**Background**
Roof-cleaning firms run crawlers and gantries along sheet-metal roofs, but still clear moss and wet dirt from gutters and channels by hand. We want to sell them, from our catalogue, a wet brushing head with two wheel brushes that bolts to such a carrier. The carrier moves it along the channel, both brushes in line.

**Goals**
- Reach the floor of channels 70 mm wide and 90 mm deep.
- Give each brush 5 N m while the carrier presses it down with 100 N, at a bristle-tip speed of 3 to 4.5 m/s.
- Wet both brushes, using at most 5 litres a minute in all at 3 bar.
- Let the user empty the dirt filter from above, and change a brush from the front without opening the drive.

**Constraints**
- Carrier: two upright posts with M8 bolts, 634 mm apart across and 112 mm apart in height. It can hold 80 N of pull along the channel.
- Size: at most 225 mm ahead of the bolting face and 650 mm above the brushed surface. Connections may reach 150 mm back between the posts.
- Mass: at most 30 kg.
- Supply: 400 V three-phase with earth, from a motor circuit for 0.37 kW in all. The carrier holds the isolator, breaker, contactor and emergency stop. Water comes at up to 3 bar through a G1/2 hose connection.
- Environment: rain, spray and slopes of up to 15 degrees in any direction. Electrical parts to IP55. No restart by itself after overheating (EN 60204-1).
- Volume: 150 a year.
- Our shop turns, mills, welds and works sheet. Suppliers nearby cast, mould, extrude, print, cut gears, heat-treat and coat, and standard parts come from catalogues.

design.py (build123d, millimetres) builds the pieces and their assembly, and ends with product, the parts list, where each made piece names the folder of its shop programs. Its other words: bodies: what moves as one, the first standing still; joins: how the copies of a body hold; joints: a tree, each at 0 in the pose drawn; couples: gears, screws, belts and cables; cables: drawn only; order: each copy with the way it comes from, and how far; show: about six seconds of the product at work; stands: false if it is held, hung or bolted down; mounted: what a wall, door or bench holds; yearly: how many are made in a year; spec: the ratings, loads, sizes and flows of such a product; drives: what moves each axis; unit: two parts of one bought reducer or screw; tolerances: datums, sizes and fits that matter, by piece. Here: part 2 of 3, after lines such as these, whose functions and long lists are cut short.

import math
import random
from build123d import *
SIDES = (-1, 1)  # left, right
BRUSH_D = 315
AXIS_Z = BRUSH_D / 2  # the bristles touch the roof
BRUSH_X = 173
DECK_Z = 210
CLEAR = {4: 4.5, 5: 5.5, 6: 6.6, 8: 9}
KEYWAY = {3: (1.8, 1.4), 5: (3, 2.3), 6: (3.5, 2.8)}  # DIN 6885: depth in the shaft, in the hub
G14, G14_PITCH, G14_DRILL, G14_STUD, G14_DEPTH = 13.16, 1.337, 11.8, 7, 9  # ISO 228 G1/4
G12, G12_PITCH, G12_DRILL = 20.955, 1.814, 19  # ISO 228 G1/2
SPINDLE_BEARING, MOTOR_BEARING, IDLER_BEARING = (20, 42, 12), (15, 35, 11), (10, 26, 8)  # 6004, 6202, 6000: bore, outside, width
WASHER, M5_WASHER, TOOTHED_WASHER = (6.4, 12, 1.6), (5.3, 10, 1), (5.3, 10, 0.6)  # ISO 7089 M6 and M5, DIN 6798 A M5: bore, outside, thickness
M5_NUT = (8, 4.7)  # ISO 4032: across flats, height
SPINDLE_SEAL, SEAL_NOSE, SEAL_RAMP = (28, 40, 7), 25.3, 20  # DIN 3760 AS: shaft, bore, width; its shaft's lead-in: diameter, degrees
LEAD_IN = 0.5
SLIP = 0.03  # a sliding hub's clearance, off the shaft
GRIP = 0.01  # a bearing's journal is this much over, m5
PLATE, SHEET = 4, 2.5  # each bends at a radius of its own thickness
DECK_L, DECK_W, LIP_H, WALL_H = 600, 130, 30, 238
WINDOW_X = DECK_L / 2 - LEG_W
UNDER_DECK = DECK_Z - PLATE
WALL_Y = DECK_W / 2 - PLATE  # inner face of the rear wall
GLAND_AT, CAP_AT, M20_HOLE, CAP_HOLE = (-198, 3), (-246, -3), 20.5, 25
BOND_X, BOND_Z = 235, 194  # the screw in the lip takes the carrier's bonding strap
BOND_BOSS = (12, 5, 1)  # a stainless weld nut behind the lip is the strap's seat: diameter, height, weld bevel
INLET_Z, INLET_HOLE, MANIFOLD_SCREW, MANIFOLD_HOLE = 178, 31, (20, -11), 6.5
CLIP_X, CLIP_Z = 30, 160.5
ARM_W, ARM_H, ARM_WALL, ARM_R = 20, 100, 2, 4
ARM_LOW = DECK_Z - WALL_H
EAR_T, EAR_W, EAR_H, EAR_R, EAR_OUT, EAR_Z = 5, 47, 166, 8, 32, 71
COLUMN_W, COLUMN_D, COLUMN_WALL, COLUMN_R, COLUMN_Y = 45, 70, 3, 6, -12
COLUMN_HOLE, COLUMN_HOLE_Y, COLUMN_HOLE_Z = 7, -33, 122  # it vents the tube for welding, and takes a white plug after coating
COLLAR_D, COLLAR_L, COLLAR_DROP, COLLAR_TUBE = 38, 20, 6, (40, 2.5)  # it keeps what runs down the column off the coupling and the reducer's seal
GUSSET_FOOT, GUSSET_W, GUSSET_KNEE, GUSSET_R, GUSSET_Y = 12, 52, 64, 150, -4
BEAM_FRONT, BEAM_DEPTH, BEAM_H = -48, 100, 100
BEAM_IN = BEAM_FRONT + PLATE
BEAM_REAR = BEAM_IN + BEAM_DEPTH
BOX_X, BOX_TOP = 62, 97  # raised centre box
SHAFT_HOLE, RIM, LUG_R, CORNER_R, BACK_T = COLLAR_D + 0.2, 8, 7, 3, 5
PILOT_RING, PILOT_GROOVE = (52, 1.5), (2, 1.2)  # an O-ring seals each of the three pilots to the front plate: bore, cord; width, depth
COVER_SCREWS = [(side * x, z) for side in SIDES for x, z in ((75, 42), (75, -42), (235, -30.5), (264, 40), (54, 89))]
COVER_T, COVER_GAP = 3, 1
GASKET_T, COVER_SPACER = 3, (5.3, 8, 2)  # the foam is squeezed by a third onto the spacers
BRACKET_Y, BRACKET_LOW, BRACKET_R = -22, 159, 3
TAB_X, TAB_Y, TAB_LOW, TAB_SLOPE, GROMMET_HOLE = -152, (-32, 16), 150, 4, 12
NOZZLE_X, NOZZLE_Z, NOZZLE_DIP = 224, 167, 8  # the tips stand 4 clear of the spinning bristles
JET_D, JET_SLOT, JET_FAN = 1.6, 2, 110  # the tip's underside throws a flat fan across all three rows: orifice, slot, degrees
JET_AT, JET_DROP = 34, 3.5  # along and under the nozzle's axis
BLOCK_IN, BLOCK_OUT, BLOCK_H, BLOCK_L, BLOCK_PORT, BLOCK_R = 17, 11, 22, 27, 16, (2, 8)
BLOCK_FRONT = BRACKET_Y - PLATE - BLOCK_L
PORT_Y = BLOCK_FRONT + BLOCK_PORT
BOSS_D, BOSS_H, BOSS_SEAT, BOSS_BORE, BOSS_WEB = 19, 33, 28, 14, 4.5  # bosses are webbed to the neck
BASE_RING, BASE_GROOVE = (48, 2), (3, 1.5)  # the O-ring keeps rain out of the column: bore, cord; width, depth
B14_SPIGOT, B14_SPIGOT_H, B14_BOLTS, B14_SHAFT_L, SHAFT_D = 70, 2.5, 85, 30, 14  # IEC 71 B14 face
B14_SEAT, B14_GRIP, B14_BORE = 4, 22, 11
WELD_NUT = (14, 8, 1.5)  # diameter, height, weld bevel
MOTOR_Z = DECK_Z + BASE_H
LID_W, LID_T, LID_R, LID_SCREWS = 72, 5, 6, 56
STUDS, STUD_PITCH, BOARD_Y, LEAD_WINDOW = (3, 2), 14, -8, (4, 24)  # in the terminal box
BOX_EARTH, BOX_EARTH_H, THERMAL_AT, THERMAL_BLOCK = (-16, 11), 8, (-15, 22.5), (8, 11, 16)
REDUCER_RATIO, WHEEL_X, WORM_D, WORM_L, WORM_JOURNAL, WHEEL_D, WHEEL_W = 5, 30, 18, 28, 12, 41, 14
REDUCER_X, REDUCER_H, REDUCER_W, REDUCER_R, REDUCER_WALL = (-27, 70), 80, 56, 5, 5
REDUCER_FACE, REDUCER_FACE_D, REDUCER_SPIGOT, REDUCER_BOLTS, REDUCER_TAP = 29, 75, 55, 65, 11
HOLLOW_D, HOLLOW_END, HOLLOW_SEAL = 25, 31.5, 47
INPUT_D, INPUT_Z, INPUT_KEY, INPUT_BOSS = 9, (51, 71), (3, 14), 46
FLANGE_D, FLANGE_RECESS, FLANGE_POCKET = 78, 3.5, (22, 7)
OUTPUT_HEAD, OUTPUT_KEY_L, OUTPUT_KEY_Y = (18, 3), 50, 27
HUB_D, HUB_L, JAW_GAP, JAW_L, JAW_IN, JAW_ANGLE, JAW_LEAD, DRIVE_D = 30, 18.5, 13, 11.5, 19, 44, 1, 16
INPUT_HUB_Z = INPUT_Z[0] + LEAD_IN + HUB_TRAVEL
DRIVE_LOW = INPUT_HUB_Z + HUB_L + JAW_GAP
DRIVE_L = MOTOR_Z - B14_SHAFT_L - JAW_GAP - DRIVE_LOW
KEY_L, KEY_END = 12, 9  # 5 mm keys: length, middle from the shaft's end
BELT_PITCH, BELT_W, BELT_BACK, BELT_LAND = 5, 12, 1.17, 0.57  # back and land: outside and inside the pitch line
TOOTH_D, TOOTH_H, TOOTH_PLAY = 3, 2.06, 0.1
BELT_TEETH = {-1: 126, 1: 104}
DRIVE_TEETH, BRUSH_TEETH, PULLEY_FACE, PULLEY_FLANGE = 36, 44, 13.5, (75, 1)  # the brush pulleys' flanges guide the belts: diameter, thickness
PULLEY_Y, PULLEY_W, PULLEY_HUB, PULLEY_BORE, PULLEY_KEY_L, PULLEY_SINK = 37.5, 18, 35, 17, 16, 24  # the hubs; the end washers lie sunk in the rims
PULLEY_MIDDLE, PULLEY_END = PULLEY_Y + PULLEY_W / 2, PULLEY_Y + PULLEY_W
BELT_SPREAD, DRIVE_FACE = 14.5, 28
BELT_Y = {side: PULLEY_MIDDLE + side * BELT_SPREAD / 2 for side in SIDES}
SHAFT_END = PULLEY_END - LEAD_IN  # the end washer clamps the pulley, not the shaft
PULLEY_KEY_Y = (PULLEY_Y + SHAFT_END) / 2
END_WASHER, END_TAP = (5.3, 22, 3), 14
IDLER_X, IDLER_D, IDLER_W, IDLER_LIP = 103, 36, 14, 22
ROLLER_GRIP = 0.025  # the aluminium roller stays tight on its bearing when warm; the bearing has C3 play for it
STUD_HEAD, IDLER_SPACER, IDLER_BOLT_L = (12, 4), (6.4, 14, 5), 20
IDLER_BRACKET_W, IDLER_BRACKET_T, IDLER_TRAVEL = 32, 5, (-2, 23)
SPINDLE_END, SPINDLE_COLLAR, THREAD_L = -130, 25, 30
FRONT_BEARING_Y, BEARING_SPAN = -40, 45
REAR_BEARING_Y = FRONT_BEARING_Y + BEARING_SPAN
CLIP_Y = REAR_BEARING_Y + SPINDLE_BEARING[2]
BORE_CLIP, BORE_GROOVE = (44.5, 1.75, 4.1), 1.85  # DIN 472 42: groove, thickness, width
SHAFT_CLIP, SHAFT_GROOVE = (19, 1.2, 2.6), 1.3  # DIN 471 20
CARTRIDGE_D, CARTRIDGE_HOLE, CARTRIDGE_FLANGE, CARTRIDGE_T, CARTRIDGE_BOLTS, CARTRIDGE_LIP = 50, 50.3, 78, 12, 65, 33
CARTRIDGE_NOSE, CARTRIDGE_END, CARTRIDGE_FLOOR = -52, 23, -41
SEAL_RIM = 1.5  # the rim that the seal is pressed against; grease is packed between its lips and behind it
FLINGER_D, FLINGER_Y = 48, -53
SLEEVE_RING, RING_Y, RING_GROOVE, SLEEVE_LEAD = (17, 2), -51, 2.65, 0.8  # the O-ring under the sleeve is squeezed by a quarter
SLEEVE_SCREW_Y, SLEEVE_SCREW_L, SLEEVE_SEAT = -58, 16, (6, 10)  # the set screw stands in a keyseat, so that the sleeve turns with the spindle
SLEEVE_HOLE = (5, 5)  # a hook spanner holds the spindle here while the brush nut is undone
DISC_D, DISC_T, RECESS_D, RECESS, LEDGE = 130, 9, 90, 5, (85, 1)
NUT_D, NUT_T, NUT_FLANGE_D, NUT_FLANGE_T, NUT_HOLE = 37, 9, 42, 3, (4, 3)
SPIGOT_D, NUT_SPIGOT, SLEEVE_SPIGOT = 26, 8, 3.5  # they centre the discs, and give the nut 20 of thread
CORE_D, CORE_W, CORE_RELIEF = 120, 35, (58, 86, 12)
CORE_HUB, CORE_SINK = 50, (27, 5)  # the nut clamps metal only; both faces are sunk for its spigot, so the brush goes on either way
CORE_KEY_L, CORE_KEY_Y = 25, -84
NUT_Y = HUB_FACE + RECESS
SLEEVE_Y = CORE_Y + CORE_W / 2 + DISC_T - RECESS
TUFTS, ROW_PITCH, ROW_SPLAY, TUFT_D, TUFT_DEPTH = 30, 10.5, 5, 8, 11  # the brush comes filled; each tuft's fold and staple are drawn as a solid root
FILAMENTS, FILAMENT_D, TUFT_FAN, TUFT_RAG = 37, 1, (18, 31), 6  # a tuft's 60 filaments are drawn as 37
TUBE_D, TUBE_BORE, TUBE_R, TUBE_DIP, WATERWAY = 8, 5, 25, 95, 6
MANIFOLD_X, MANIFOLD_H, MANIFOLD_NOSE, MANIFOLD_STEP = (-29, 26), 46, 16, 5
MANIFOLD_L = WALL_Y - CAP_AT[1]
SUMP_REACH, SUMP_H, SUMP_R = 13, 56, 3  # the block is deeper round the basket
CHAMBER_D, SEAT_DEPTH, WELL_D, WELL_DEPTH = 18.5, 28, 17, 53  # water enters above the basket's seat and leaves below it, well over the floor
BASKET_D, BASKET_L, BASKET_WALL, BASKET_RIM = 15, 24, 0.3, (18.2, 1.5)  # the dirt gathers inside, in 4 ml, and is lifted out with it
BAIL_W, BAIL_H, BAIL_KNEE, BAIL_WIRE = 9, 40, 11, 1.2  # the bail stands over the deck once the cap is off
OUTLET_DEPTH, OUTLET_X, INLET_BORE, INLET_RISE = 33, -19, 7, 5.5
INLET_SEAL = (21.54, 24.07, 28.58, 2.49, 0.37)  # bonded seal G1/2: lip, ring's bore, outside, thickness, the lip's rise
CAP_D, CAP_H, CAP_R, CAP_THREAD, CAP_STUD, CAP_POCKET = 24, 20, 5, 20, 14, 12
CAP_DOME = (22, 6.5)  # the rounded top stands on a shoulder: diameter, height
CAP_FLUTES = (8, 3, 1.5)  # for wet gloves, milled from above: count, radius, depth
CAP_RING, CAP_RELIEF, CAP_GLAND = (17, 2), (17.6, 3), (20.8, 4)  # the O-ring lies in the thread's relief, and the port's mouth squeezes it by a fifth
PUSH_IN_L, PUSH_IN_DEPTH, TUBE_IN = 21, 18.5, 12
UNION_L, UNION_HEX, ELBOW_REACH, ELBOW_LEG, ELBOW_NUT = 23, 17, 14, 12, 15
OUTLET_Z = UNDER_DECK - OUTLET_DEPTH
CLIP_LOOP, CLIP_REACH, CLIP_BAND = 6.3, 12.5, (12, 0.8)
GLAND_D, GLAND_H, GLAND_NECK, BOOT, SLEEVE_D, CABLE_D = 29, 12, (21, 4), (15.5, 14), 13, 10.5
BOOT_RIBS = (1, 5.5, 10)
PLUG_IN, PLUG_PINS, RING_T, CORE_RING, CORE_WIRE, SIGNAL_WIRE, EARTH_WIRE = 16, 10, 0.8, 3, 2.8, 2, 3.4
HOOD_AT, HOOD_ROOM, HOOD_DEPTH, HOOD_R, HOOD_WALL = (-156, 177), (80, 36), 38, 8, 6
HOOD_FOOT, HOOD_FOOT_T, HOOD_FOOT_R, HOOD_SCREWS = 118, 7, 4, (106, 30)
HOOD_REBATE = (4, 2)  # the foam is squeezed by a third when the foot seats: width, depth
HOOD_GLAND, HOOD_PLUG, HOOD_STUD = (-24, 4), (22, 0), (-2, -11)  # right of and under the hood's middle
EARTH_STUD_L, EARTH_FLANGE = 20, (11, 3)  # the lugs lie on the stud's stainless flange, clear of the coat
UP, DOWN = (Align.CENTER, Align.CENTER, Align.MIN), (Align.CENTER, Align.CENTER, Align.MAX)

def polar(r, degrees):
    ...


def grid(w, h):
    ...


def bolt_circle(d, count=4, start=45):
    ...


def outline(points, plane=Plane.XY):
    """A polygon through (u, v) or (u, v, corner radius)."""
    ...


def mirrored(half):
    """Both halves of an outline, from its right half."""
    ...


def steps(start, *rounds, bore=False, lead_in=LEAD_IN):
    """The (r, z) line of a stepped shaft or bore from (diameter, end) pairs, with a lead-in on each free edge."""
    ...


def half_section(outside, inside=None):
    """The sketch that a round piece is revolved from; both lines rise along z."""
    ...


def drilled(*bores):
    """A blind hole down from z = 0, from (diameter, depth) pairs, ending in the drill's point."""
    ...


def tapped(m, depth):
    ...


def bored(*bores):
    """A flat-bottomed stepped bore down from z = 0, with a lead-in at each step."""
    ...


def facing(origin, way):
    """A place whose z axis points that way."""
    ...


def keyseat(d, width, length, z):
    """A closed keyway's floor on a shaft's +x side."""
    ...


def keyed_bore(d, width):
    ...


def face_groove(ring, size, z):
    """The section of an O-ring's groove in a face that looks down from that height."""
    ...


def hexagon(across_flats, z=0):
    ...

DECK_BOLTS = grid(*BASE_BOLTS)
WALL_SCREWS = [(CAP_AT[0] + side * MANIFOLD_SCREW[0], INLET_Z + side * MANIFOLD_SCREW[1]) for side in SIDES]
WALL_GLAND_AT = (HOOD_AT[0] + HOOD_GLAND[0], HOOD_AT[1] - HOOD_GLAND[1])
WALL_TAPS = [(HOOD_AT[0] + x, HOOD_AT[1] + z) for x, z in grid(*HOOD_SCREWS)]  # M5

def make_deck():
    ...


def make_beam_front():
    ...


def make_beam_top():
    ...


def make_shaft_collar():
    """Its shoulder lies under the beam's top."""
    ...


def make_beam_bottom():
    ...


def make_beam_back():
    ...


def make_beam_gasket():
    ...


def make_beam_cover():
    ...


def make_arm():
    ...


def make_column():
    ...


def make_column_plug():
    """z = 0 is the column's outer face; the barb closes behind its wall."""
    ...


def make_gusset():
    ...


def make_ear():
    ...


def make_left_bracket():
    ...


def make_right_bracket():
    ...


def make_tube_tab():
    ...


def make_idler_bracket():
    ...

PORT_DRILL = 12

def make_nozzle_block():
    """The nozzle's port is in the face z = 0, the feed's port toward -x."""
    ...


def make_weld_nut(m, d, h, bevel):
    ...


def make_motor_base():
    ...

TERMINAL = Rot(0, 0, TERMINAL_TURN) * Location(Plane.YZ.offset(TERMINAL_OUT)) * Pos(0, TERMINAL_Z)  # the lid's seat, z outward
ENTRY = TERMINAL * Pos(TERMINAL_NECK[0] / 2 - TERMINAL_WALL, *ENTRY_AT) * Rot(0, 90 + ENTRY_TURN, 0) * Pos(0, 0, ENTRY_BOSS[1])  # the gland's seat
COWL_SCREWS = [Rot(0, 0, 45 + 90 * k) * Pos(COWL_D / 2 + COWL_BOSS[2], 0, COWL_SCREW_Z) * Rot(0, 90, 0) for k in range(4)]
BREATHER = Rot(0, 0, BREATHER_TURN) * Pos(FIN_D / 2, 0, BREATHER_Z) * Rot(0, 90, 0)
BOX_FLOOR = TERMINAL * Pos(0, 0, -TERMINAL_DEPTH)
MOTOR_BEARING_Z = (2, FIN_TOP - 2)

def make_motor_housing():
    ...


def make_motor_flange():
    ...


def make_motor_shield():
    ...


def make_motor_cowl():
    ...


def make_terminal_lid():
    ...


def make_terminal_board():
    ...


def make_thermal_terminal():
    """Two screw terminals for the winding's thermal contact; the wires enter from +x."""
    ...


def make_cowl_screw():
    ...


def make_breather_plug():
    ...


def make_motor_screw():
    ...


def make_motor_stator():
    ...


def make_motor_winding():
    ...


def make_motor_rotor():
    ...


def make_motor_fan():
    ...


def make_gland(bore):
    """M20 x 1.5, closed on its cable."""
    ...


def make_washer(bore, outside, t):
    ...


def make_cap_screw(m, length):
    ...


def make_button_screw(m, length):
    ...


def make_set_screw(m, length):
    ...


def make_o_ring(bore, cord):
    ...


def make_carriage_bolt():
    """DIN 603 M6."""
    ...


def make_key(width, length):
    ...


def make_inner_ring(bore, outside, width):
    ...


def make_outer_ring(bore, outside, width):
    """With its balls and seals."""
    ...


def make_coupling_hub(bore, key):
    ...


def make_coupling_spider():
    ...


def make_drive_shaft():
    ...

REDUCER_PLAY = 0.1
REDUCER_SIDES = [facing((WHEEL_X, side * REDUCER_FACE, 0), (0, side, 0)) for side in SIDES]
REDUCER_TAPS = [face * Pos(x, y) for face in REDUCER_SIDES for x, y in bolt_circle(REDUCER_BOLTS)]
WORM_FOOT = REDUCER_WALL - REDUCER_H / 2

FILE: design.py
def make_reducer_housing():
    left, right = REDUCER_X
    with BuildPart() as housing:
        with BuildSketch(Plane.XZ):
            with Locations(((left + right) / 2, 0)):
                RectangleRounded(right - left, REDUCER_H, REDUCER_R)
            with Locations((left, 0)):
                with GridLocations(0, 8, 1, 8):
                    Rectangle(12, 4, mode=Mode.SUBTRACT)  # cooling ribs
        extrude(amount=REDUCER_W / 2, both=True)
        Cylinder(INPUT_BOSS / 2, INPUT_Z[0], align=UP)
        with Locations(REDUCER_SIDES):
            Cylinder(REDUCER_FACE_D / 2, REDUCER_WALL, align=DOWN)
            Cylinder((REDUCER_SPIGOT - SLIP) / 2, HOLLOW_END - REDUCER_FACE, align=UP)
            Cylinder(HOLLOW_SEAL / 2, HOLLOW_END - REDUCER_FACE, align=UP, mode=Mode.SUBTRACT)
        with Locations(REDUCER_TAPS):
            Cylinder(6 / 2, REDUCER_TAP, align=DOWN, mode=Mode.SUBTRACT)  # M6
        with Locations(facing((WHEEL_X, 0, 0), (0, 1, 0))):
            Cylinder(WHEEL_D / 2 + 1, WHEEL_W + REDUCER_PLAY, mode=Mode.SUBTRACT)
            Hole((HOLLOW_D + REDUCER_PLAY) / 2)
        Cylinder(WORM_D / 2 + 1, WORM_L + REDUCER_PLAY, mode=Mode.SUBTRACT)
        with Locations((0, 0, WORM_FOOT - 1)):
            Cylinder((WORM_JOURNAL + REDUCER_PLAY) / 2, 2 * REDUCER_H, align=UP, mode=Mode.SUBTRACT)
    return housing.part


def make_reducer_worm():
    width, length = INPUT_KEY
    with BuildPart() as worm:
        revolve(half_section(steps(WORM_FOOT, (WORM_JOURNAL, -WORM_L / 2), (WORM_D, WORM_L / 2), (WORM_JOURNAL, INPUT_Z[0]), (INPUT_D - SLIP, INPUT_Z[1]))), Axis.Z)
        extrude(keyseat(INPUT_D, width, length, sum(INPUT_Z) / 2), width)  # its key
    return worm.part


def make_reducer_wheel():
    with BuildPart() as wheel:
        Cylinder(HOLLOW_D / 2, 2 * HOLLOW_END)
        Cylinder(WHEEL_D / 2, WHEEL_W)
        extrude(keyed_bore(SHAFT_D, 5), HOLLOW_END, both=True, mode=Mode.SUBTRACT)
    return wheel.part


FLANGE_PROFILE = steps(BEAM_FRONT, (CARTRIDGE_D, BEAM_IN), (FLANGE_D, -REDUCER_FACE))
FLANGE_INSIDE = steps(BEAM_FRONT, (FLANGE_POCKET[0], -REDUCER_FACE - FLANGE_RECESS), (REDUCER_SPIGOT, -REDUCER_FACE), bore=True)


def make_reducer_flange():
    """Centres the reducer by its 55 spigot, and leads its heat into the frame."""
    with BuildPart() as flange:
        revolve(half_section(FLANGE_PROFILE), Axis.Z)
        revolve(face_groove(PILOT_RING, PILOT_GROOVE, BEAM_IN), Axis.Z, mode=Mode.SUBTRACT)
        with Locations((0, 0, -REDUCER_FACE)):
            add(bored((REDUCER_SPIGOT, FLANGE_RECESS)), mode=Mode.SUBTRACT)
            add(drilled(FLANGE_POCKET), mode=Mode.SUBTRACT)  # room for the output shaft's head
        with Locations(bolt_circle(REDUCER_BOLTS)):
            Hole(CLEAR[6] / 2)
    return flange.part


OUTPUT_START = -HOLLOW_END - OUTPUT_HEAD[1]
OUTPUT_PROFILE = steps(OUTPUT_START, (OUTPUT_HEAD[0], -HOLLOW_END), (SHAFT_D - SLIP, SHAFT_END))


def make_output_shaft():
    with BuildPart() as shaft:
        revolve(half_section(OUTPUT_PROFILE), Axis.Z)
        extrude(keyseat(SHAFT_D, 5, OUTPUT_KEY_L, OUTPUT_KEY_Y), 5, mode=Mode.SUBTRACT)
        with Locations((0, 0, SHAFT_END)):
            add(tapped(5, END_TAP), mode=Mode.SUBTRACT)
    return shaft.part


# ---- Belts

DRIVE_R, BRUSH_R = (teeth * BELT_PITCH / math.tau for teeth in (DRIVE_TEETH, BRUSH_TEETH))
IDLER_R = IDLER_D / 2 + BELT_BACK
TOOTH_SEAT = BELT_LAND + TOOTH_H - TOOTH_D / 2  # a round tooth's centre, inside the pitch line


def belt_legs(side, idler):
    """A belt's arcs and straights as (length, radius), clockwise from the driving pulley's far side, with its idler that far off the centre line."""
    wheels = [(0, 0, DRIVE_R), (IDLER_X - side * WHEEL_X, idler, -IDLER_R), (BRUSH_X - side * WHEEL_X, 0, BRUSH_R), (0, 0, DRIVE_R)]
    legs, arriving = [], math.pi / 2
    for (u, v, r), (x, y, s) in zip(wheels, wheels[1:]):
        span = math.hypot(x - u, y - v)
        leaving = math.atan2(y - v, x - u) + math.asin((s - r) / span)
        wrap = (arriving - leaving if r > 0 else leaving - arriving) % math.tau
        legs += [(wrap * abs(r), r), (math.sqrt(span**2 - (s - r) ** 2), 0)]
        arriving = leaving
    return legs + [((arriving - math.pi / 2) % math.tau * DRIVE_R, DRIVE_R)]


def taut(side):
    """Where in its slot the idler takes up the belt's slack."""
    places = (k / 50 for k in range(50 * IDLER_TRAVEL[0], 50 * IDLER_TRAVEL[1]))
    return min(places, key=lambda idler: abs(sum(length for length, _ in belt_legs(side, idler)) - BELT_TEETH[side] * BELT_PITCH))


IDLER_OFFSET = {side: taut(side) for side in SIDES}
BELT_LEGS = {side: belt_legs(side, IDLER_OFFSET[side]) for side in SIDES}


def on_belt(side, left, out):
    """The point that far along a belt and that far outside its pitch line, with x toward the brush."""
    x, y, way = -DRIVE_R, 0, math.pi / 2
    for length, r in BELT_LEGS[side]:
        run = min(left, length)
        turn = run / r if r else 0
        chord = 2 * r * math.sin(turn / 2) if r else run
        x, y, way, left = x + chord * math.cos(way - turn / 2), y + chord * math.sin(way - turn / 2), way - turn, left - run
    return x - out * math.sin(way), y + out * math.cos(way)


def belt_teeth(side):
    return [on_belt(side, k * BELT_PITCH, -TOOTH_SEAT) for k in range(BELT_TEETH[side])]


def spindle_turn(side):
    """The turn that brings a brush pulley's grooves to its belt's teeth."""
    x, y = max(belt_teeth(side))
    return math.degrees(math.atan2(side * y, side * x + WHEEL_X - side * BRUSH_X)) % (360 / BRUSH_TEETH)


def belt_loop(side, out):
    with BuildSketch() as loop:
        with BuildLine():
            start = 0
            for length, r in BELT_LEGS[side]:
                first, middle, last = (on_belt(side, start + part * length, out) for part in (0, 0.5, 1))
                ThreePointArc(first, middle, last) if r else Line(first, last)
                start += length
        make_face()
    return loop.sketch


def make_belt(side):
    with BuildSketch() as inside:
        add(belt_loop(side, -BELT_LAND))
        with Locations(belt_teeth(side)):
            Circle(TOOTH_D / 2, mode=Mode.SUBTRACT)
    with BuildPart() as belt:
        with BuildSketch():
            add(belt_loop(side, BELT_BACK))
            add(inside.sketch, mode=Mode.SUBTRACT)
        extrude(amount=BELT_W / 2, both=True)
    return belt.part


def pulley_teeth(r, teeth, z):
    """A groove points along +x."""
    with BuildSketch(Plane.XY.offset(z)) as ring:
        Circle(r - BELT_LAND)
        with PolarLocations(r, teeth):
            SlotCenterToCenter(2 * TOOTH_SEAT, TOOTH_D + 2 * TOOTH_PLAY, mode=Mode.SUBTRACT)
    return ring.sketch


def make_drive_pulley():
    """One face without flanges for both belts, which slide on from the rear; its hub bears on the reducer's hollow shaft."""
    with BuildPart() as pulley:
        revolve(half_section(steps(HOLLOW_END, (PULLEY_HUB, PULLEY_END))), Axis.Z)
        extrude(pulley_teeth(DRIVE_R, DRIVE_TEETH, PULLEY_MIDDLE - DRIVE_FACE / 2), DRIVE_FACE)
        extrude(keyed_bore(SHAFT_D, 5), PULLEY_END, mode=Mode.SUBTRACT)
        with Locations((0, 0, PULLEY_END)):
            Cylinder(PULLEY_SINK / 2, DRIVE_FACE, align=UP, mode=Mode.SUBTRACT)
    return pulley.part


def make_brush_pulley():
    """Its teeth lie at one end: toward the front on the left spindle, toward the rear on the right one."""
    flange, t = PULLEY_FLANGE
    with BuildPart() as pulley:
        revolve(half_section(steps(-PULLEY_W / 2, (PULLEY_HUB, PULLEY_W / 2))), Axis.Z)
        extrude(pulley_teeth(BRUSH_R, BRUSH_TEETH, -(BELT_SPREAD + PULLEY_FACE) / 2), PULLEY_FACE)
        with Locations([(0, 0, (side * (PULLEY_FACE + t) - BELT_SPREAD) / 2) for side in SIDES]):
            Cylinder(flange / 2, t)
        extrude(keyed_bore(PULLEY_BORE, 5), PULLEY_W, both=True, mode=Mode.SUBTRACT)
        with Locations((0, 0, -PULLEY_W / 2)):
            Cylinder(PULLEY_SINK / 2, PULLEY_FACE, align=DOWN, mode=Mode.SUBTRACT)
    return pulley.part


RACE_HALF = IDLER_BEARING[2] / 2
ROLLER_PROFILE = steps(-IDLER_W / 2, (IDLER_D, IDLER_W / 2))
ROLLER_INSIDE = steps(-IDLER_W / 2, (IDLER_LIP, -RACE_HALF), (IDLER_BEARING[1] - ROLLER_GRIP, IDLER_W / 2), bore=True)  # P7


def make_idler_roller():
    with BuildPart() as roller:
        revolve(half_section(ROLLER_PROFILE, ROLLER_INSIDE), Axis.Z)
    return roller.part


STUD_END, STUD_TOP = LEAD_IN - RACE_HALF, RACE_HALF + STUD_HEAD[1]  # the head clamps the inner ring, not the spacer
STUD_PROFILE = steps(STUD_END, (IDLER_BEARING[0], RACE_HALF))[:2] + [(IDLER_BEARING[0] / 2, RACE_HALF)]


def make_idler_stud():
    with BuildPart() as stud:
        revolve(half_section(STUD_PROFILE), Axis.Z)
        extrude(hexagon(STUD_HEAD[0], RACE_HALF), STUD_HEAD[1])
        Hole(6 / 2)  # M6
    return stud.part


# ---- Spindles

CARTRIDGE_PROFILE = steps(CARTRIDGE_NOSE, (CARTRIDGE_D, BEAM_IN), (CARTRIDGE_FLANGE, BEAM_IN + CARTRIDGE_T), (CARTRIDGE_D, CARTRIDGE_END))
CARTRIDGE_INSIDE = steps(CARTRIDGE_NOSE, (CARTRIDGE_LIP, CARTRIDGE_NOSE + SEAL_RIM), (SPINDLE_SEAL[1], CARTRIDGE_FLOOR),
                         (SPINDLE_BEARING[1], CARTRIDGE_END), bore=True)
CARTRIDGE_GROOVES = (REAR_BEARING_Y - BORE_GROOVE, CLIP_Y)


def make_cartridge():
    with BuildPart() as cartridge:
        revolve(half_section(CARTRIDGE_PROFILE, CARTRIDGE_INSIDE), Axis.Z)
        revolve(face_groove(PILOT_RING, PILOT_GROOVE, BEAM_IN), Axis.Z, mode=Mode.SUBTRACT)
        with Locations([(0, 0, z) for z in CARTRIDGE_GROOVES]):
            Cylinder(BORE_CLIP[0] / 2, BORE_GROOVE, align=UP, mode=Mode.SUBTRACT)
        with Locations(bolt_circle(CARTRIDGE_BOLTS)):
            Hole(6 / 2)  # M6
    return cartridge.part


JOURNAL = SPINDLE_BEARING[0]
SPINDLE_ROUNDS = ((JOURNAL - SLIP, FRONT_BEARING_Y), (JOURNAL + GRIP, FRONT_BEARING_Y + SPINDLE_BEARING[2]), (SPINDLE_COLLAR, REAR_BEARING_Y),
                  (JOURNAL + GRIP, CLIP_Y), (JOURNAL - SLIP, PULLEY_Y), (PULLEY_BORE - SLIP, SHAFT_END))
SPINDLE_PROFILE = steps(SPINDLE_END, *SPINDLE_ROUNDS, lead_in=1)[:2] + steps(SPINDLE_END, *SPINDLE_ROUNDS)[2:]
SPINDLE_GROOVES = [(17.6, SPINDLE_END + THREAD_L, 3), (SLEEVE_RING[0], RING_Y, RING_GROOVE),
                   (SHAFT_CLIP[0], CLIP_Y, SHAFT_GROOVE)]  # thread relief, O-ring, circlip: diameter, start, width
SPINDLE_SEATS = [(JOURNAL, 6, CORE_KEY_L, CORE_KEY_Y), (JOURNAL, *SLEEVE_SEAT, SLEEVE_SCREW_Y), (PULLEY_BORE, 5, PULLEY_KEY_L, PULLEY_KEY_Y)]


def make_spindle():
    with BuildPart() as spindle:
        revolve(half_section(SPINDLE_PROFILE), Axis.Z)
        for d, z, width in SPINDLE_GROOVES:
            revolve(outline([(d / 2, z), (JOURNAL, z), (JOURNAL, z + width), (d / 2, z + width)], Plane.XZ), Axis.Z, mode=Mode.SUBTRACT)
        for seat in SPINDLE_SEATS:
            extrude(keyseat(*seat), 6, mode=Mode.SUBTRACT)
        with Locations((0, 0, SHAFT_END)):
            add(tapped(5, END_TAP), mode=Mode.SUBTRACT)
    return spindle.part


SLEEVE_NOSE = SLEEVE_Y - SLEEVE_SPIGOT
LAND_END = FRONT_BEARING_Y - (SPINDLE_SEAL[0] - SEAL_NOSE) / 2 / math.tan(math.radians(SEAL_RAMP))
SLEEVE_PROFILE = steps(SLEEVE_NOSE, (SPIGOT_D, SLEEVE_Y), (FLINGER_D, FLINGER_Y))
SLEEVE_PROFILE += [(SPINDLE_SEAL[0] / 2, FLINGER_Y), (SPINDLE_SEAL[0] / 2, LAND_END), (SEAL_NOSE / 2, FRONT_BEARING_Y)]
SLEEVE_INSIDE = steps(SLEEVE_NOSE, (JOURNAL, FRONT_BEARING_Y), bore=True, lead_in=SLEEVE_LEAD)
SLEEVE_SCREW = facing((FLINGER_D / 2, 0, SLEEVE_SCREW_Y), (1, 0, 0))
SLEEVE_SPANNER = Rot(0, 0, 180) * SLEEVE_SCREW


def make_flinger_sleeve():
    """The seal's land is hardened and plunge-ground; its ramp opens the lips from their air side."""
    with BuildPart() as sleeve:
        revolve(half_section(SLEEVE_PROFILE, SLEEVE_INSIDE), Axis.Z)
        with Locations(SLEEVE_SCREW):
            Hole(5 / 2, FLINGER_D / 2)  # M5
        with Locations(SLEEVE_SPANNER):
            add(drilled(SLEEVE_HOLE), mode=Mode.SUBTRACT)
    return sleeve.part


# ---- Brushes

BORE = SPINDLE_BEARING[0]
DISC_BORE = SPIGOT_D + 0.2
DISC_PROFILE = steps(0, (DISC_D, DISC_T), lead_in=1)
DISC_INSIDE = steps(0, (DISC_BORE, DISC_T - RECESS), (LEDGE[0], DISC_T - RECESS + LEDGE[1]), (RECESS_D, DISC_T), bore=True)


def make_hub_disc():
    with BuildPart() as disc:
        revolve(half_section(DISC_PROFILE, DISC_INSIDE), Axis.Z)
    return disc.part


def tuft_row(row):
    """The mouths of one of three staggered rows of holes: z outward, x away from the middle row; the outer rows are splayed."""
    return [Rot(0, 0, (k + row / 3) * 360 / TUFTS) * Pos(CORE_D / 2, 0, row * ROW_PITCH) * Rot(0, 90, 0)
            * Rot(0, 0, 90 + 90 * (row or (-1) ** k)) * Rot(0, abs(row) * ROW_SPLAY, 0) for k in range(TUFTS)]


TUFT_ROWS = {"Middle tuft": tuft_row(0), "Outer tuft": tuft_row(-1) + tuft_row(1)}


def make_brush_hub():
    sink, depth = CORE_SINK
    with BuildPart() as hub:
        revolve(half_section([(CORE_HUB / 2, -CORE_W / 2), (CORE_HUB / 2, CORE_W / 2)],
                             steps(-CORE_W / 2, (sink, depth - CORE_W / 2), (BORE, CORE_W / 2 - depth), (sink, CORE_W / 2), bore=True)), Axis.Z)
        extrude(keyed_bore(BORE, 6), CORE_W, both=True, mode=Mode.SUBTRACT)
    return hub.part


def make_brush_core():
    inner, outer, depth = CORE_RELIEF
    with BuildPart() as core:
        revolve(half_section(steps(-CORE_W / 2, (CORE_D, CORE_W / 2))), Axis.Z)
        Hole(CORE_HUB / 2)
        with BuildSketch(Plane.XY.offset(CORE_W / 2), Plane.XY.offset(depth - CORE_W / 2)):
            Circle(outer / 2)
            Circle(inner / 2, mode=Mode.SUBTRACT)
        extrude(amount=-depth, mode=Mode.SUBTRACT)
        with Locations([place for row in TUFT_ROWS.values() for place in row]):
            Cylinder(TUFT_D / 2, 2 * TUFT_DEPTH, mode=Mode.SUBTRACT)
    return core.part


def make_tuft(splay):
    """Nylon filaments that fan out to the trimmed rim, from a hole that leans by that angle."""
    scatter, filaments, (cos, sin) = random.Random(1), [], polar(1, splay)
    for k in range(FILAMENTS):
        u, v = polar(math.sqrt((k + 0.5) / FILAMENTS), 137.5 * k)
        square = 1 / max(abs(u), abs(v)) * math.hypot(u, v)
        x, y = (w * square**0.7 * (fan - FILAMENT_D) / 2 for w, fan in zip((u, v), TUFT_FAN))
        tip = (math.sqrt((BRUSH_D / 2) ** 2 - y**2) - CORE_D / 2 + x * sin) / cos - TUFT_RAG * scatter.random() ** 2
        root = Vector(u, v, 0) * (TUFT_D - 1.5 * FILAMENT_D) / 2
        section = Face(Wire.make_polygon([root + Vector(*polar(FILAMENT_D / 2, 90 * i), 1) for i in range(4)]))
        filaments.append(Solid.extrude(section, Vector(x, y, tip - 1) - root))
    with BuildPart() as tuft:
        revolve(half_section(steps(-TUFT_DEPTH, (TUFT_D, 1))[:2] + [(TUFT_D / 2, 1)]), Axis.Z)
        add(filaments)
    return tuft.part


NUT_TOP = NUT_FLANGE_T + NUT_T
NUT_PROFILE = steps(-NUT_SPIGOT, (SPIGOT_D, 0), (NUT_FLANGE_D, NUT_FLANGE_T), (NUT_D, NUT_TOP), lead_in=0.8)
NUT_SCREW = facing((NUT_D / 2, 0, NUT_TOP - NUT_T / 2), (1, 0, 0))
NUT_SPANNER = Rot(0, 0, 90) * NUT_SCREW


def make_brush_nut():
    with BuildPart() as nut:
        revolve(half_section(NUT_PROFILE), Axis.Z)
        Hole(BORE / 2)  # M20 x 1.5
        with Locations(NUT_SCREW):
            Hole(4 / 2, NUT_D / 2)  # M4
        with Locations(NUT_SPANNER):
            add(drilled(NUT_HOLE), mode=Mode.SUBTRACT)
    return nut.part


# ---- Water

NOZZLE_NECK = 5
NOZZLE_BODY = [(0, -3), (7, -3), (9.3, 3, 10), (8.6, 12, 10), (7.2, 16), (9.5, 21, 8), (9.3, 28, 3), (8, 30), (8.7, 32, 2), (8.3, 39, 6), (4, 43, 4), (0, 43)]
NOZZLE_BEND = Pos(0, 0, NOZZLE_NECK) * Rot(NOZZLE_DIP, 0, 0)
NOZZLE_JET = NOZZLE_BEND * Pos(0, -JET_DROP, JET_AT) * Rot(90, 0, 0)  # the fan's apex: z down into the bristles, y along the nozzle


def make_nozzle():
    # Its ball joint is drawn rigid, as aimed
    with BuildPart() as body:
        revolve(outline(NOZZLE_BODY, Plane.XZ), Axis.Z)
    with BuildPart() as slot:
        reach, half = polar(15, JET_FAN / 2)
        extrude(outline(mirrored([(JET_SLOT / 2, 0), (half + JET_SLOT / 2, reach)]), Plane.YZ), JET_SLOT / 2, both=True)
    with BuildPart() as nozzle:
        revolve(half_section(steps(-G14_STUD, (G14, 0), (19, NOZZLE_NECK))), Axis.Z)
        with Locations(NOZZLE_BEND):
            add(body.part)
            Cylinder(TUBE_BORE / 2, 37, align=UP, mode=Mode.SUBTRACT)
        with Locations((0, 0, NOZZLE_NECK + 1)):
            Cylinder(WATERWAY / 2, NOZZLE_NECK + G14_STUD + 1, align=DOWN, mode=Mode.SUBTRACT)
        with Locations(NOZZLE_JET):
            Cylinder(JET_D / 2, JET_DROP, mode=Mode.SUBTRACT)
            add(slot.part, mode=Mode.SUBTRACT)
    return nozzle.part


def make_union():
    with BuildPart() as union:
        revolve(half_section(steps(-G14_STUD, (G14, 0), (UNION_HEX - 1, UNION_L))), Axis.Z)
        extrude(hexagon(UNION_HEX, 7), UNION_L - 8)
        Hole(WATERWAY / 2)
        with Locations((0, 0, UNION_L)):
            Hole(G14 / 2, G14_DEPTH)
    return union.part


def elbow_mouth(angle):
    """Where an elbow's nut begins, z along the tube."""
    return Pos(0, 0, ELBOW_REACH) * Rot(0, angle, 0) * Pos(0, 0, ELBOW_LEG)


def make_elbow(angle):
    with BuildPart() as elbow:
        revolve(half_section(steps(-G14_STUD, (G14, 0), (14, 1))), Axis.Z)
        extrude(hexagon(14), 4)
        with BuildLine() as path:
            FilletPolyline((0, 0, -G14_STUD), (0, 0, ELBOW_REACH), elbow_mouth(angle).position, radius=8)
        for d, mode in ((12, Mode.ADD), (TUBE_BORE, Mode.SUBTRACT)):
            with BuildSketch(Plane.XY.offset(-G14_STUD)):
                Circle(d / 2)
            sweep(path=path.line, mode=mode)
    return elbow.part


def make_elbow_nut():
    with BuildPart() as nut:
        revolve(half_section([(6, 0), (8, 2), (8, ELBOW_NUT - 2), (6.5, ELBOW_NUT)]), Axis.Z)
        extrude(hexagon(16.5, 5), 7)
        Hole(TUBE_BORE / 2)
        with Locations((0, 0, ELBOW_NUT)):
            Hole(TUBE_D / 2, TUBE_IN)
    return nut.part


def make_push_in_fitting():
    with BuildPart() as fitting:
        revolve(half_section(steps(-G14_STUD, (G14, 0), (13.8, PUSH_IN_L - 2.5), (10, PUSH_IN_L - 1.5), (12, PUSH_IN_L))), Axis.Z)
        extrude(hexagon(16), 5.5)
        Hole(WATERWAY / 2)
        with Locations((0, 0, PUSH_IN_L)):
            Hole(TUBE_D / 2, PUSH_IN_DEPTH)
    return fitting.part


def make_hose_tail():
    barbs = [p for z in (10, 15, 20, 25, 30) for p in ((6.2, z), (7.15, z))]
    with BuildPart() as tail:
        revolve(half_section([(G12 / 2 - 1, -13), (G12 / 2, -12), (G12 / 2, 0), (6.2, 0), *barbs, (6.2, 36)]), Axis.Z)
        extrude(hexagon(26), 8)
        Hole(10 / 2)
    return tail.part


def make_inlet_seal_lip():
    lip, ring, _, t, rise = INLET_SEAL
    half = [(lip / 2, 0.3 * t), ((3 * lip + ring) / 8, -rise), ((lip + ring) / 4, -rise), (ring / 2, 0)]
    with BuildPart() as seal:
        revolve(outline(half + [(r, t - z) for r, z in reversed(half)], Plane.XZ), Axis.Z)
    return seal.part


INLET = facing((0, MANIFOLD_L, INLET_Z - UNDER_DECK), (0, 1, 0))
INLET_PASSAGE = Pos(0, 0, INLET_RISE) * INLET
MANIFOLD_TAPS = [Pos(x - CAP_AT[0], 0, z - INLET_Z) * INLET for x, z in WALL_SCREWS]
INLET_THREAD, INLET_DRILL, CAP_TAP, MANIFOLD_TAP = 13, 17, 16, 14
OUTLETS = [facing((OUTLET_X, 0, -SUMP_H), (0, 0, -1)), facing((MANIFOLD_X[1], 0, -OUTLET_DEPTH), (1, 0, 0))]
OUTLET_WAYS = [(INLET_BORE, SUMP_H - OUTLET_DEPTH), (WATERWAY, MANIFOLD_X[1] - OUTLET_X)]  # the second crosses the well and meets the first
SUMP_OUTLINE = [(MANIFOLD_X[0], -MANIFOLD_NOSE), (SUMP_REACH, -MANIFOLD_NOSE), (SUMP_REACH, SUMP_REACH, SUMP_R), (MANIFOLD_X[0], SUMP_REACH)]


def manifold_plan(end):
    left, right = MANIFOLD_X
    return outline([(left, -MANIFOLD_NOSE), (right, -MANIFOLD_NOSE), (right, end), (left, end)])

def make_manifold():
    """The strainer's chamber lies on the z axis, under the face z = 0."""
    with BuildPart() as manifold:
        extrude(manifold_plan(MANIFOLD_L), MANIFOLD_H, dir=(0, 0, -1))
        extrude(outline(SUMP_OUTLINE), SUMP_H, dir=(0, 0, -1))
        with Locations((0, MANIFOLD_L, 0)):
            Box(2 * MANIFOLD_L, 2 * MANIFOLD_STEP, 2 * MANIFOLD_STEP, mode=Mode.SUBTRACT)  # clears the deck's bend
        add(bored(CAP_GLAND), mode=Mode.SUBTRACT)
        for d, depth in ((CAP_THREAD, CAP_TAP), (CHAMBER_D, SEAT_DEPTH), (WELL_D, WELL_DEPTH)):
            Cylinder(d / 2, depth, align=DOWN, mode=Mode.SUBTRACT)
        with Locations(INLET):
            add(drilled((G12, INLET_THREAD), (G12_DRILL, INLET_DRILL)), mode=Mode.SUBTRACT)
        with Locations(INLET_PASSAGE):
            Cylinder(INLET_BORE / 2, MANIFOLD_L, align=DOWN, mode=Mode.SUBTRACT)
        with Locations(MANIFOLD_TAPS):
            add(tapped(5, MANIFOLD_TAP), mode=Mode.SUBTRACT)
        for outlet, way in zip(OUTLETS, OUTLET_WAYS):
            with Locations(outlet):
                add(drilled((G14, G14_DEPTH), (G14_DRILL, PORT_DRILL)), mode=Mode.SUBTRACT)
                add(drilled(way), mode=Mode.SUBTRACT)
    return manifold.part


def make_strainer():
    """A basket with a closed floor; it hangs by its rim on z = 0, and the flow presses it onto that seat."""
    (rim, t), r = BASKET_RIM, BASKET_D / 2
    with BuildPart() as strainer:
        revolve(half_section([(r - 1, -BASKET_L), (r, 1 - BASKET_L), (r, 0), (rim / 2, 0), (rim / 2, t)],
                             [(0, -BASKET_L), (0, 1 - BASKET_L), (r - 1, 1 - BASKET_L), (r - BASKET_WALL, 2 - BASKET_L), (r - BASKET_WALL, t)]), Axis.Z)
        with Locations((0, 0, -BASKET_L / 2)):
            with PolarLocations(r, 20):
                Box(2, 0.8, BASKET_L - 5, mode=Mode.SUBTRACT)  # its mesh is drawn as slits
        with BuildLine() as bail:
            leg = [((rim + BASKET_D) / 4, t / 2), ((rim + BASKET_D) / 4, 2 * t), (BAIL_W / 2, BAIL_KNEE), (BAIL_W / 2, BAIL_H - BAIL_WIRE / 2)]
            FilletPolyline(*[(x, 0, z) for x, z in mirrored(leg)], radius=2)
        with BuildSketch(Plane(origin=bail.line @ 0, z_dir=bail.line % 0)):
            Circle(BAIL_WIRE / 2)
        sweep(path=bail.line)
    return strainer.part


CAP_L = CAP_H + PLATE
POCKET_DEPTH = BAIL_H - SEAT_DEPTH + CAP_STUD  # its cone keeps the basket down


def make_strainer_cap():
    (relief, width), (dome, rise) = CAP_RELIEF, CAP_DOME
    line = [(CAP_THREAD / 2 - 1, -CAP_STUD), (CAP_THREAD / 2, 1 - CAP_STUD), (CAP_THREAD / 2, -width), (relief / 2, -width), (relief / 2, 0),
            (CAP_D / 2, 0), (CAP_D / 2, CAP_L - rise), (dome / 2, CAP_L - rise), (dome / 2, CAP_L, CAP_R)]
    with BuildPart() as cap:
        revolve(half_section(line), Axis.Z)
        with Locations(facing((0, 0, -CAP_STUD), (0, 0, -1))):
            add(drilled((CAP_POCKET, POCKET_DEPTH)), mode=Mode.SUBTRACT)
        count, r, depth = CAP_FLUTES
        with Locations((0, 0, PLATE + 2)):  # the cap stays round where it passes the deck
            with PolarLocations(CAP_D / 2 + r - depth, count):
                Cylinder(r, CAP_L, align=UP, mode=Mode.SUBTRACT)
    return cap.part


def make_tube(points):
    with BuildPart() as tube:
        with BuildLine() as path:
            FilletPolyline(*points, radius=TUBE_R)
        with BuildSketch(Plane(origin=points[0], z_dir=Vector(points[1]) - Vector(points[0]))):
            Circle(TUBE_D / 2)
            Circle(TUBE_BORE / 2, mode=Mode.SUBTRACT)
        sweep(path=path.line)
    return tube.part


def make_grommet():
    with BuildPart() as grommet:
        revolve(half_section(steps(-2, (GROMMET_HOLE + 1.2, 0), (GROMMET_HOLE, PLATE), (GROMMET_HOLE + 4, PLATE + 2))), Axis.Z)
        Hole(TUBE_D / 2)
    return grommet.part


def make_tube_clip():
    """A rubber-lined P-clip: the tube runs along y, the screw stands at the origin."""
    width, t = CLIP_BAND
    with BuildPart() as clip:
        with BuildSketch(Plane.XZ):
            with Locations((-CLIP_REACH, 0)):
                Rectangle(CLIP_REACH + width / 2, 2 * t, align=Align.MIN)
            with Locations((-CLIP_REACH, CLIP_LOOP)):
                Circle(CLIP_LOOP)
                Circle(TUBE_D / 2, mode=Mode.SUBTRACT)
        extrude(amount=width / 2, both=True)
        Hole(CLEAR[5] / 2)
    return clip.part


# ---- Cable fittings


def make_deck_gland():
    neck, rise = GLAND_NECK
    with BuildPart() as gland:
        revolve(half_section(steps(-8, (20, 0), (GLAND_D, GLAND_H), (neck, GLAND_H + rise), lead_in=1)), Axis.Z)
        Hole(SLEEVE_D / 2)
    return gland.part


def make_gland_boot():
    d, h = BOOT
    with BuildPart() as boot:
        revolve(half_section([(d / 2, 0), (d / 2 - 0.3, h - 3), (SLEEVE_D / 2 + 0.5, h)]), Axis.Z)
        with BuildSketch(Plane.XZ):
            with Locations([(d / 2 - 0.4, z) for z in BOOT_RIBS]):
                Circle(0.7)
        revolve(axis=Axis.Z)
        Hole(SLEEVE_D / 2)
    return boot.part


def make_lock_nut():
    with BuildPart() as nut:
        extrude(hexagon(24), 3)
        Hole(20 / 2)  # M20 x 1.5
    return nut.part


PLUG_BACK = -PLATE - PLUG_IN
PLUG_TERMINALS = bolt_circle(PLUG_PINS, 6, -30)  # the first is earth


def make_power_plug():
    """Panel plug with pins for three phases, the thermal contact and earth, and a key; z = 0 is the hood's outer face."""
    with BuildPart() as plug:
        revolve(half_section(steps(PLUG_BACK, (17, -PLATE - 6), (20, 0), (26, 3), (22, 18))), Axis.Z)
        with Locations((0, 0, 18)):
            Hole(18 / 2, 13)
        with Locations([(x, y, 5) for x, y in PLUG_TERMINALS]):
            Cylinder(1, 9, align=UP)
        with Locations((8.5, 0, 5)):
            Box(2, 2, 12, align=UP)
        with Locations([(x, y, PLUG_BACK) for x, y in PLUG_TERMINALS]):
            Hole(3.6 / 2, 7)  # a shrouded screw terminal for each core
    return plug.part


HOOD_H = HOOD_DEPTH + PLATE


def hood_plan(out):
    """The room's outline, that much wider all round."""
    with BuildSketch() as plan:
        RectangleRounded(*(size + 2 * out for size in HOOD_ROOM), HOOD_R + out)
    return plan.sketch


def hood_foot():
    with BuildSketch() as foot:
        RectangleRounded(HOOD_FOOT, HOOD_ROOM[1] + 2 * HOOD_WALL, HOOD_FOOT_R)
    return foot.sketch


def make_junction_hood():
    with BuildPart() as hood:
        extrude(hood_foot(), HOOD_FOOT_T)
        extrude(hood_plan(HOOD_WALL), HOOD_H)
        extrude(hood_plan(0), HOOD_DEPTH, mode=Mode.SUBTRACT)
        extrude(hood_plan(HOOD_REBATE[0]), HOOD_REBATE[1], mode=Mode.SUBTRACT)
        with Locations(HOOD_PLUG):
            Hole(M20_HOLE / 2)
        with Locations(grid(*HOOD_SCREWS)):
            Hole(CLEAR[5] / 2)
    return hood.part


def make_hood_gasket():
    with BuildPart() as gasket:
        extrude(hood_plan(HOOD_REBATE[0]), GASKET_T)
        extrude(hood_plan(0), GASKET_T, mode=Mode.SUBTRACT)
    return gasket.part


def make_earth_stud():
    flange, t = EARTH_FLANGE
    with BuildPart() as stud:
        revolve(half_section([(flange / 2, 0), (flange / 2, t), (5 / 2, t), *steps(t, (5, EARTH_STUD_L))[2:]]), Axis.Z)  # M5
    return stud.part


def make_ring_terminal():
    with BuildPart() as terminal:
        with BuildSketch():
            Circle(9.5 / 2)
            Rectangle(12, 3.4, align=(Align.MIN, Align.CENTER))
        extrude(amount=RING_T)
        with BuildSketch(Plane.YZ.offset(7.3)):
            with Locations((0, 2.5)):
                Circle(2.4)
                Circle(1.5, mode=Mode.SUBTRACT)
        extrude(amount=10.5)
        Hole(5.3 / 2)
    return terminal.part


# ---- Places

HEAD = Pos(0, 0, AXIS_Z)
FLIP = Rot(180, 0, 0)


def at(x, y, z):
    return HEAD * Pos(x, y, z)


def forward(x, y, z):
    """The piece's z points to the front, its y up."""
    return at(x, y, z) * Rot(90, 0, 0)


def rearward(x, y, z):
    return at(x, y, z) * Rot(-90, 0, 0)


def along(z):
    return Pos(0, 0, z)


def handed(side):
    """Half a turn for the left copy."""
    return Rot(0, 0, 90 - 90 * side)


def keyed(d, width, z):
    """A key's place on a shaft."""
    return Pos(d / 2 - KEYWAY[width][0], 0, z) * Rot(0, 90, 0)


def key_top(d, width):
    return d / 2 - KEYWAY[width][0] + width


def radial(r, z):
    return Pos(r, 0, z) * Rot(0, 90, 0)


def point(place, *local):
    return tuple((place * Pos(*local)).position)


def heading(place, way=1):
    return tuple((place * along(way)).position - place.position)


MOTOR = at(0, 0, MOTOR_Z)
ROTOR, WORM = MOTOR * Rot(0, 0, 90), HEAD * Rot(0, 0, 90)  # their keys face the rear
DRIVE = at(0, 0, DRIVE_LOW)
INPUT_HUB = WORM * along(INPUT_HUB_Z)
HUBS = [DRIVE * along(HUB_L) * FLIP, DRIVE * along(DRIVE_L - HUB_L), ROTOR * along(HUB_L - B14_SHAFT_L) * FLIP]
OUTPUT = rearward(WHEEL_X, 0, 0)
REDUCER_SCREWS = [forward(WHEEL_X + x, BEAM_FRONT, z) for x, z in bolt_circle(REDUCER_BOLTS)]
BELTS = {side: OUTPUT * along(BELT_Y[side]) * handed(side) for side in SIDES}
CARTRIDGES = [rearward(side * BRUSH_X, 0, 0) for side in SIDES]
SPINDLES = [cartridge * Rot(0, 0, spindle_turn(side)) for cartridge, side in zip(CARTRIDGES, SIDES)]
IDLERS = [rearward(side * IDLER_X, BELT_Y[side], -side * IDLER_OFFSET[side]) for side in SIDES]  # on the slack runs: above on the left, below on the right
IDLER_RACES = [idler * along(-RACE_HALF) for idler in IDLERS]
IDLER_SEAT = -RACE_HALF - IDLER_SPACER[2]
NUTS = [spindle * along(NUT_Y) * FLIP * Rot(0, 0, -135) for spindle in SPINDLES]
MOTOR_BEARINGS = [MOTOR * along(z) for z in MOTOR_BEARING_Z]
SPINDLE_BEARINGS = [spindle * along(y) for spindle in SPINDLES for y in (FRONT_BEARING_Y, REAR_BEARING_Y)]
BACK_Y = BEAM_REAR + BACK_T
COVER_Y = BACK_Y + COVER_SPACER[2] + COVER_T
REAR_FACE = DECK_W / 2

MANIFOLD = at(*CAP_AT, UNDER_DECK)
INLET_FACE = rearward(CAP_AT[0], WALL_Y, INLET_Z)
HOSE_TAIL = INLET_FACE * along(INLET_SEAL[3])
PUSH_INS = [MANIFOLD * outlet for outlet in OUTLETS]
NOZZLES = [forward(side * NOZZLE_X, BLOCK_FRONT, NOZZLE_Z) for side in SIDES]
LEFT_ELBOW, UNION = (at(side * (NOZZLE_X - BLOCK_IN), PORT_Y, NOZZLE_Z) * handed(-side) * Rot(0, 90, 0) for side in SIDES)
RIGHT_ELBOW = UNION * along(UNION_L)
ELBOW_NUTS = [LEFT_ELBOW * elbow_mouth(90), RIGHT_ELBOW * elbow_mouth(45)]
TUBE_CLIP = forward(CLIP_X, WALL_Y, CLIP_Z) * Rot(0, 0, -90)
DECK_GLAND = at(*GLAND_AT, DECK_Z)
HOOD = rearward(HOOD_AT[0], REAR_FACE, HOOD_AT[1])  # its y points down
HOOD_SEATS = [rearward(x, REAR_FACE + HOOD_FOOT_T, z) for x, z in WALL_TAPS]
WALL_GLAND = forward(WALL_GLAND_AT[0], WALL_Y, WALL_GLAND_AT[1])
PLUG = HOOD * Pos(*HOOD_PLUG, HOOD_H)
EARTH = HOOD * Pos(*HOOD_STUD)
EARTH_TIER = RING_T + TOOTHED_WASHER[2] + M5_NUT[1]  # each lug has its own washer and nut
LUGS = [EARTH * along(EARTH_FLANGE[1] + k * EARTH_TIER) * Rot(0, 0, 180 * k) for k in range(2)]  # from the plug, to the motor
BOND = rearward(BOND_X, -WALL_Y, BOND_Z)
EARTH_SEATS = [lug * along(RING_T) for lug in LUGS] + [BOND * along(BOND_BOSS[1])]
BOARD = MOTOR * BOX_FLOOR * Pos(0, BOARD_Y)
THERMAL = MOTOR * BOX_FLOOR * Pos(*THERMAL_AT)
MOTOR_EARTH = MOTOR * BOX_FLOOR * Pos(*BOX_EARTH, BOX_EARTH_H)
LID_SEATS = [MOTOR * TERMINAL * Pos(x, y, LID_T - 2) for x, y in grid(LID_SCREWS, LID_SCREWS)]

TUBE_STARTS = [point(place, 0, 0, PUSH_IN_L - PUSH_IN_DEPTH) for place in PUSH_INS]
TUBE_ENDS = [point(place, 0, 0, ELBOW_NUT - TUBE_IN) for place in ELBOW_NUTS]
TUBE_Y, TUBE_Z, TUBE_LOW = WALL_Y - CLIP_LOOP, AXIS_Z + OUTLET_Z, AXIS_Z + TUBE_DIP
LEFT_TUBE = [TUBE_STARTS[0], (*TUBE_STARTS[0][:2], TUBE_LOW), (*TUBE_ENDS[0][:2], TUBE_LOW), TUBE_ENDS[0]]
TUBE_X = TUBE_ENDS[1][0] - (TUBE_ENDS[1][2] - TUBE_LOW)
RIGHT_TUBE = [TUBE_STARTS[1], (TAB_X + TUBE_R, CAP_AT[1], TUBE_Z), (TAB_X + TUBE_R + TUBE_Y - CAP_AT[1], TUBE_Y, TUBE_Z),
              (TUBE_X, TUBE_Y, TUBE_Z), (TUBE_X, TUBE_Y, TUBE_LOW), (TUBE_X, PORT_Y, TUBE_LOW), TUBE_ENDS[1]]


def copies(places, piece):
    return [place * piece for place in places]


if __name__ == "__main__":
    assembly = Compound(children=[
        at(0, 0, DECK_Z) * make_deck(),  # Deck-1
        forward(0, BEAM_IN, 0) * make_beam_front(),  # Beam front-1
        at(0, BEAM_IN, 0) * make_beam_top(),  # Beam top-1
        at(0, 0, BOX_TOP - COLLAR_DROP) * make_shaft_collar(),  # Shaft collar-1
        at(0, BEAM_IN, 0) * make_beam_bottom(),  # Beam bottom-1
        forward(0, BACK_Y, 0) * make_beam_back(),  # Beam back-1
        *copies([forward(side * (WINDOW_X + ARM_W / 2), WALL_Y, ARM_LOW + ARM_H / 2) for side in SIDES], make_arm()),  # Arm
        at(0, COLUMN_Y, BOX_TOP) * make_column(),  # Column-1
        at(0, COLUMN_HOLE_Y, 0) * radial(COLUMN_W / 2, COLUMN_HOLE_Z) * make_column_plug(),  # Column plug-1
        *copies([at(side * COLUMN_W / 2, GUSSET_Y, BOX_TOP) * handed(side) * Rot(90, 0, 0) for side in SIDES], make_gusset()),  # Gusset
        *copies([at(side * (DECK_L / 2 + EAR_OUT), REAR_FACE + EAR_T / 2, EAR_Z) * handed(side) * Rot(90, 0, 0) for side in SIDES], make_ear()),  # Ear
        forward(0, BRACKET_Y, 0) * make_left_bracket(),  # Left bracket-1
        forward(0, BRACKET_Y, 0) * make_right_bracket(),  # Right bracket-1
        at(TAB_X, 0, 0) * Location(Plane.YZ) * make_tube_tab(),  # Tube tab-1
        *copies([forward(side * IDLER_X, BELT_Y[side] + IDLER_SEAT, 0) * handed(-side) for side in SIDES], make_idler_bracket()),  # Idler bracket
        *copies([place * handed(side) for place, side in zip(NOZZLES, SIDES)], make_nozzle_block()),  # Nozzle block
        *copies([at(x, y, UNDER_DECK) for x, y in DECK_BOLTS], make_weld_nut(8, *WELD_NUT)),  # Weld nut
        forward(0, BACK_Y + GASKET_T, 0) * make_beam_gasket(),  # Beam gasket-1
        *copies([rearward(x, BACK_Y, z) for x, z in COVER_SCREWS], make_washer(*COVER_SPACER)),  # Cover spacer
        forward(0, COVER_Y, 0) * make_beam_cover(),  # Beam cover-1
        *copies([rearward(x, COVER_Y, z) for x, z in COVER_SCREWS], make_button_screw(5, 10)),  # Cover screw

        at(0, 0, DECK_Z) * make_motor_base(),  # Motor base-1
        at(0, 0, DECK_Z + BASE_GROOVE[1] / 2) * make_o_ring(*BASE_RING),  # Base ring-1
        *copies([at(x, y, DECK_Z + BOSS_SEAT) for x, y in DECK_BOLTS], make_cap_screw(8, 40)),  # Base screw
        *copies([MOTOR * Pos(x, y, -B14_GRIP) * FLIP for x, y in bolt_circle(B14_BOLTS)], make_cap_screw(6, 30)),  # Flange screw
        MOTOR * make_motor_flange(),  # Motor flange-1
        MOTOR * make_motor_housing(),  # Motor housing-1
        MOTOR * make_motor_shield(),  # Motor shield-1
        MOTOR * make_motor_cowl(),  # Motor cowl-1
        MOTOR * make_motor_stator(),  # Motor stator-1
        MOTOR * make_motor_winding(),  # Motor winding-1
        ROTOR * make_motor_rotor(),  # Motor rotor-1
        MOTOR * make_motor_fan(),  # Motor fan-1
        *copies(MOTOR_BEARINGS, make_inner_ring(*MOTOR_BEARING)),  # Motor inner ring
        *copies(MOTOR_BEARINGS, make_outer_ring(*MOTOR_BEARING)),  # Motor outer ring
        BOARD * make_terminal_board(),  # Terminal board-1
        THERMAL * make_thermal_terminal(),  # Thermal terminal-1
        MOTOR * TERMINAL * make_terminal_lid(),  # Terminal lid-1
        *copies(LID_SEATS + [MOTOR_EARTH], make_motor_screw()),  # Motor screw
        *copies([MOTOR * place for place in COWL_SCREWS], make_cowl_screw()),  # Cowl screw
        MOTOR * BREATHER * make_breather_plug(),  # Breather plug-1
        MOTOR * ENTRY * make_gland(SLEEVE_D),  # Motor gland-1

        DRIVE * make_drive_shaft(),  # Drive shaft-1
        *copies(HUBS, make_coupling_hub(SHAFT_D, 5)),  # Coupling hub
        *copies([DRIVE * along(z) for z in (-JAW_GAP, DRIVE_L)], make_coupling_spider()),  # Coupling spider
        *copies([hub * radial(key_top(SHAFT_D, 5) + 5, HUB_L / 2) for hub in HUBS], make_set_screw(4, 5)),  # Hub set screw
        *copies([hub * keyed(SHAFT_D, 5, HUB_L - KEY_END) * Rot(0, 0, 180) for hub in HUBS[:2]], make_key(5, KEY_L)),  # Coupling key
        INPUT_HUB * make_coupling_hub(INPUT_D, INPUT_KEY[0]),  # Input hub-1
        INPUT_HUB * radial(key_top(INPUT_D, INPUT_KEY[0]) + 8, HUB_L / 2) * make_set_screw(4, 8),  # Input set screw-1

        HEAD * make_reducer_housing(),  # Reducer housing-1
        WORM * make_reducer_worm(),  # Reducer worm-1
        OUTPUT * make_reducer_wheel(),  # Reducer wheel-1
        OUTPUT * make_reducer_flange(),  # Reducer flange-1
        *copies(REDUCER_SCREWS, make_washer(*WASHER)),  # Reducer washer
        *copies([place * along(WASHER[2]) for place in REDUCER_SCREWS], make_button_screw(6, 30)),  # Reducer screw
        OUTPUT * make_output_shaft(),  # Output shaft-1
        OUTPUT * keyed(SHAFT_D, 5, OUTPUT_KEY_Y) * make_key(5, OUTPUT_KEY_L),  # Output key-1

        OUTPUT * make_drive_pulley(),  # Drive pulley-1
        *copies([spindle * along(PULLEY_MIDDLE) * turn for spindle, turn in zip(SPINDLES, (Rot(), FLIP))], make_brush_pulley()),  # Brush pulley
        *copies([spindle * keyed(PULLEY_BORE, 5, PULLEY_KEY_Y) for spindle in SPINDLES], make_key(5, PULLEY_KEY_L)),  # Pulley key
        *copies([shaft * along(PULLEY_END) for shaft in SPINDLES + [OUTPUT]], make_washer(*END_WASHER)),  # End washer
        *copies([shaft * along(PULLEY_END + END_WASHER[2]) for shaft in SPINDLES + [OUTPUT]], make_button_screw(5, 16)),  # End screw
        BELTS[-1] * make_belt(-1),  # Left belt-1
        BELTS[1] * make_belt(1),  # Right belt-1
        *copies(IDLERS, make_idler_stud()),  # Idler stud
        *copies(IDLER_RACES, make_inner_ring(*IDLER_BEARING)),  # Idler inner ring
        *copies(IDLER_RACES, make_outer_ring(*IDLER_BEARING)),  # Idler outer ring
        *copies(IDLERS, make_idler_roller()),  # Idler roller
        *copies([idler * along(IDLER_SEAT) for idler in IDLERS], make_washer(*IDLER_SPACER)),  # Idler spacer
        *copies([idler * along(IDLER_SEAT - IDLER_BRACKET_T) * FLIP for idler in IDLERS], make_carriage_bolt()),  # Idler bolt

        *copies(CARTRIDGES, make_cartridge()),  # Cartridge
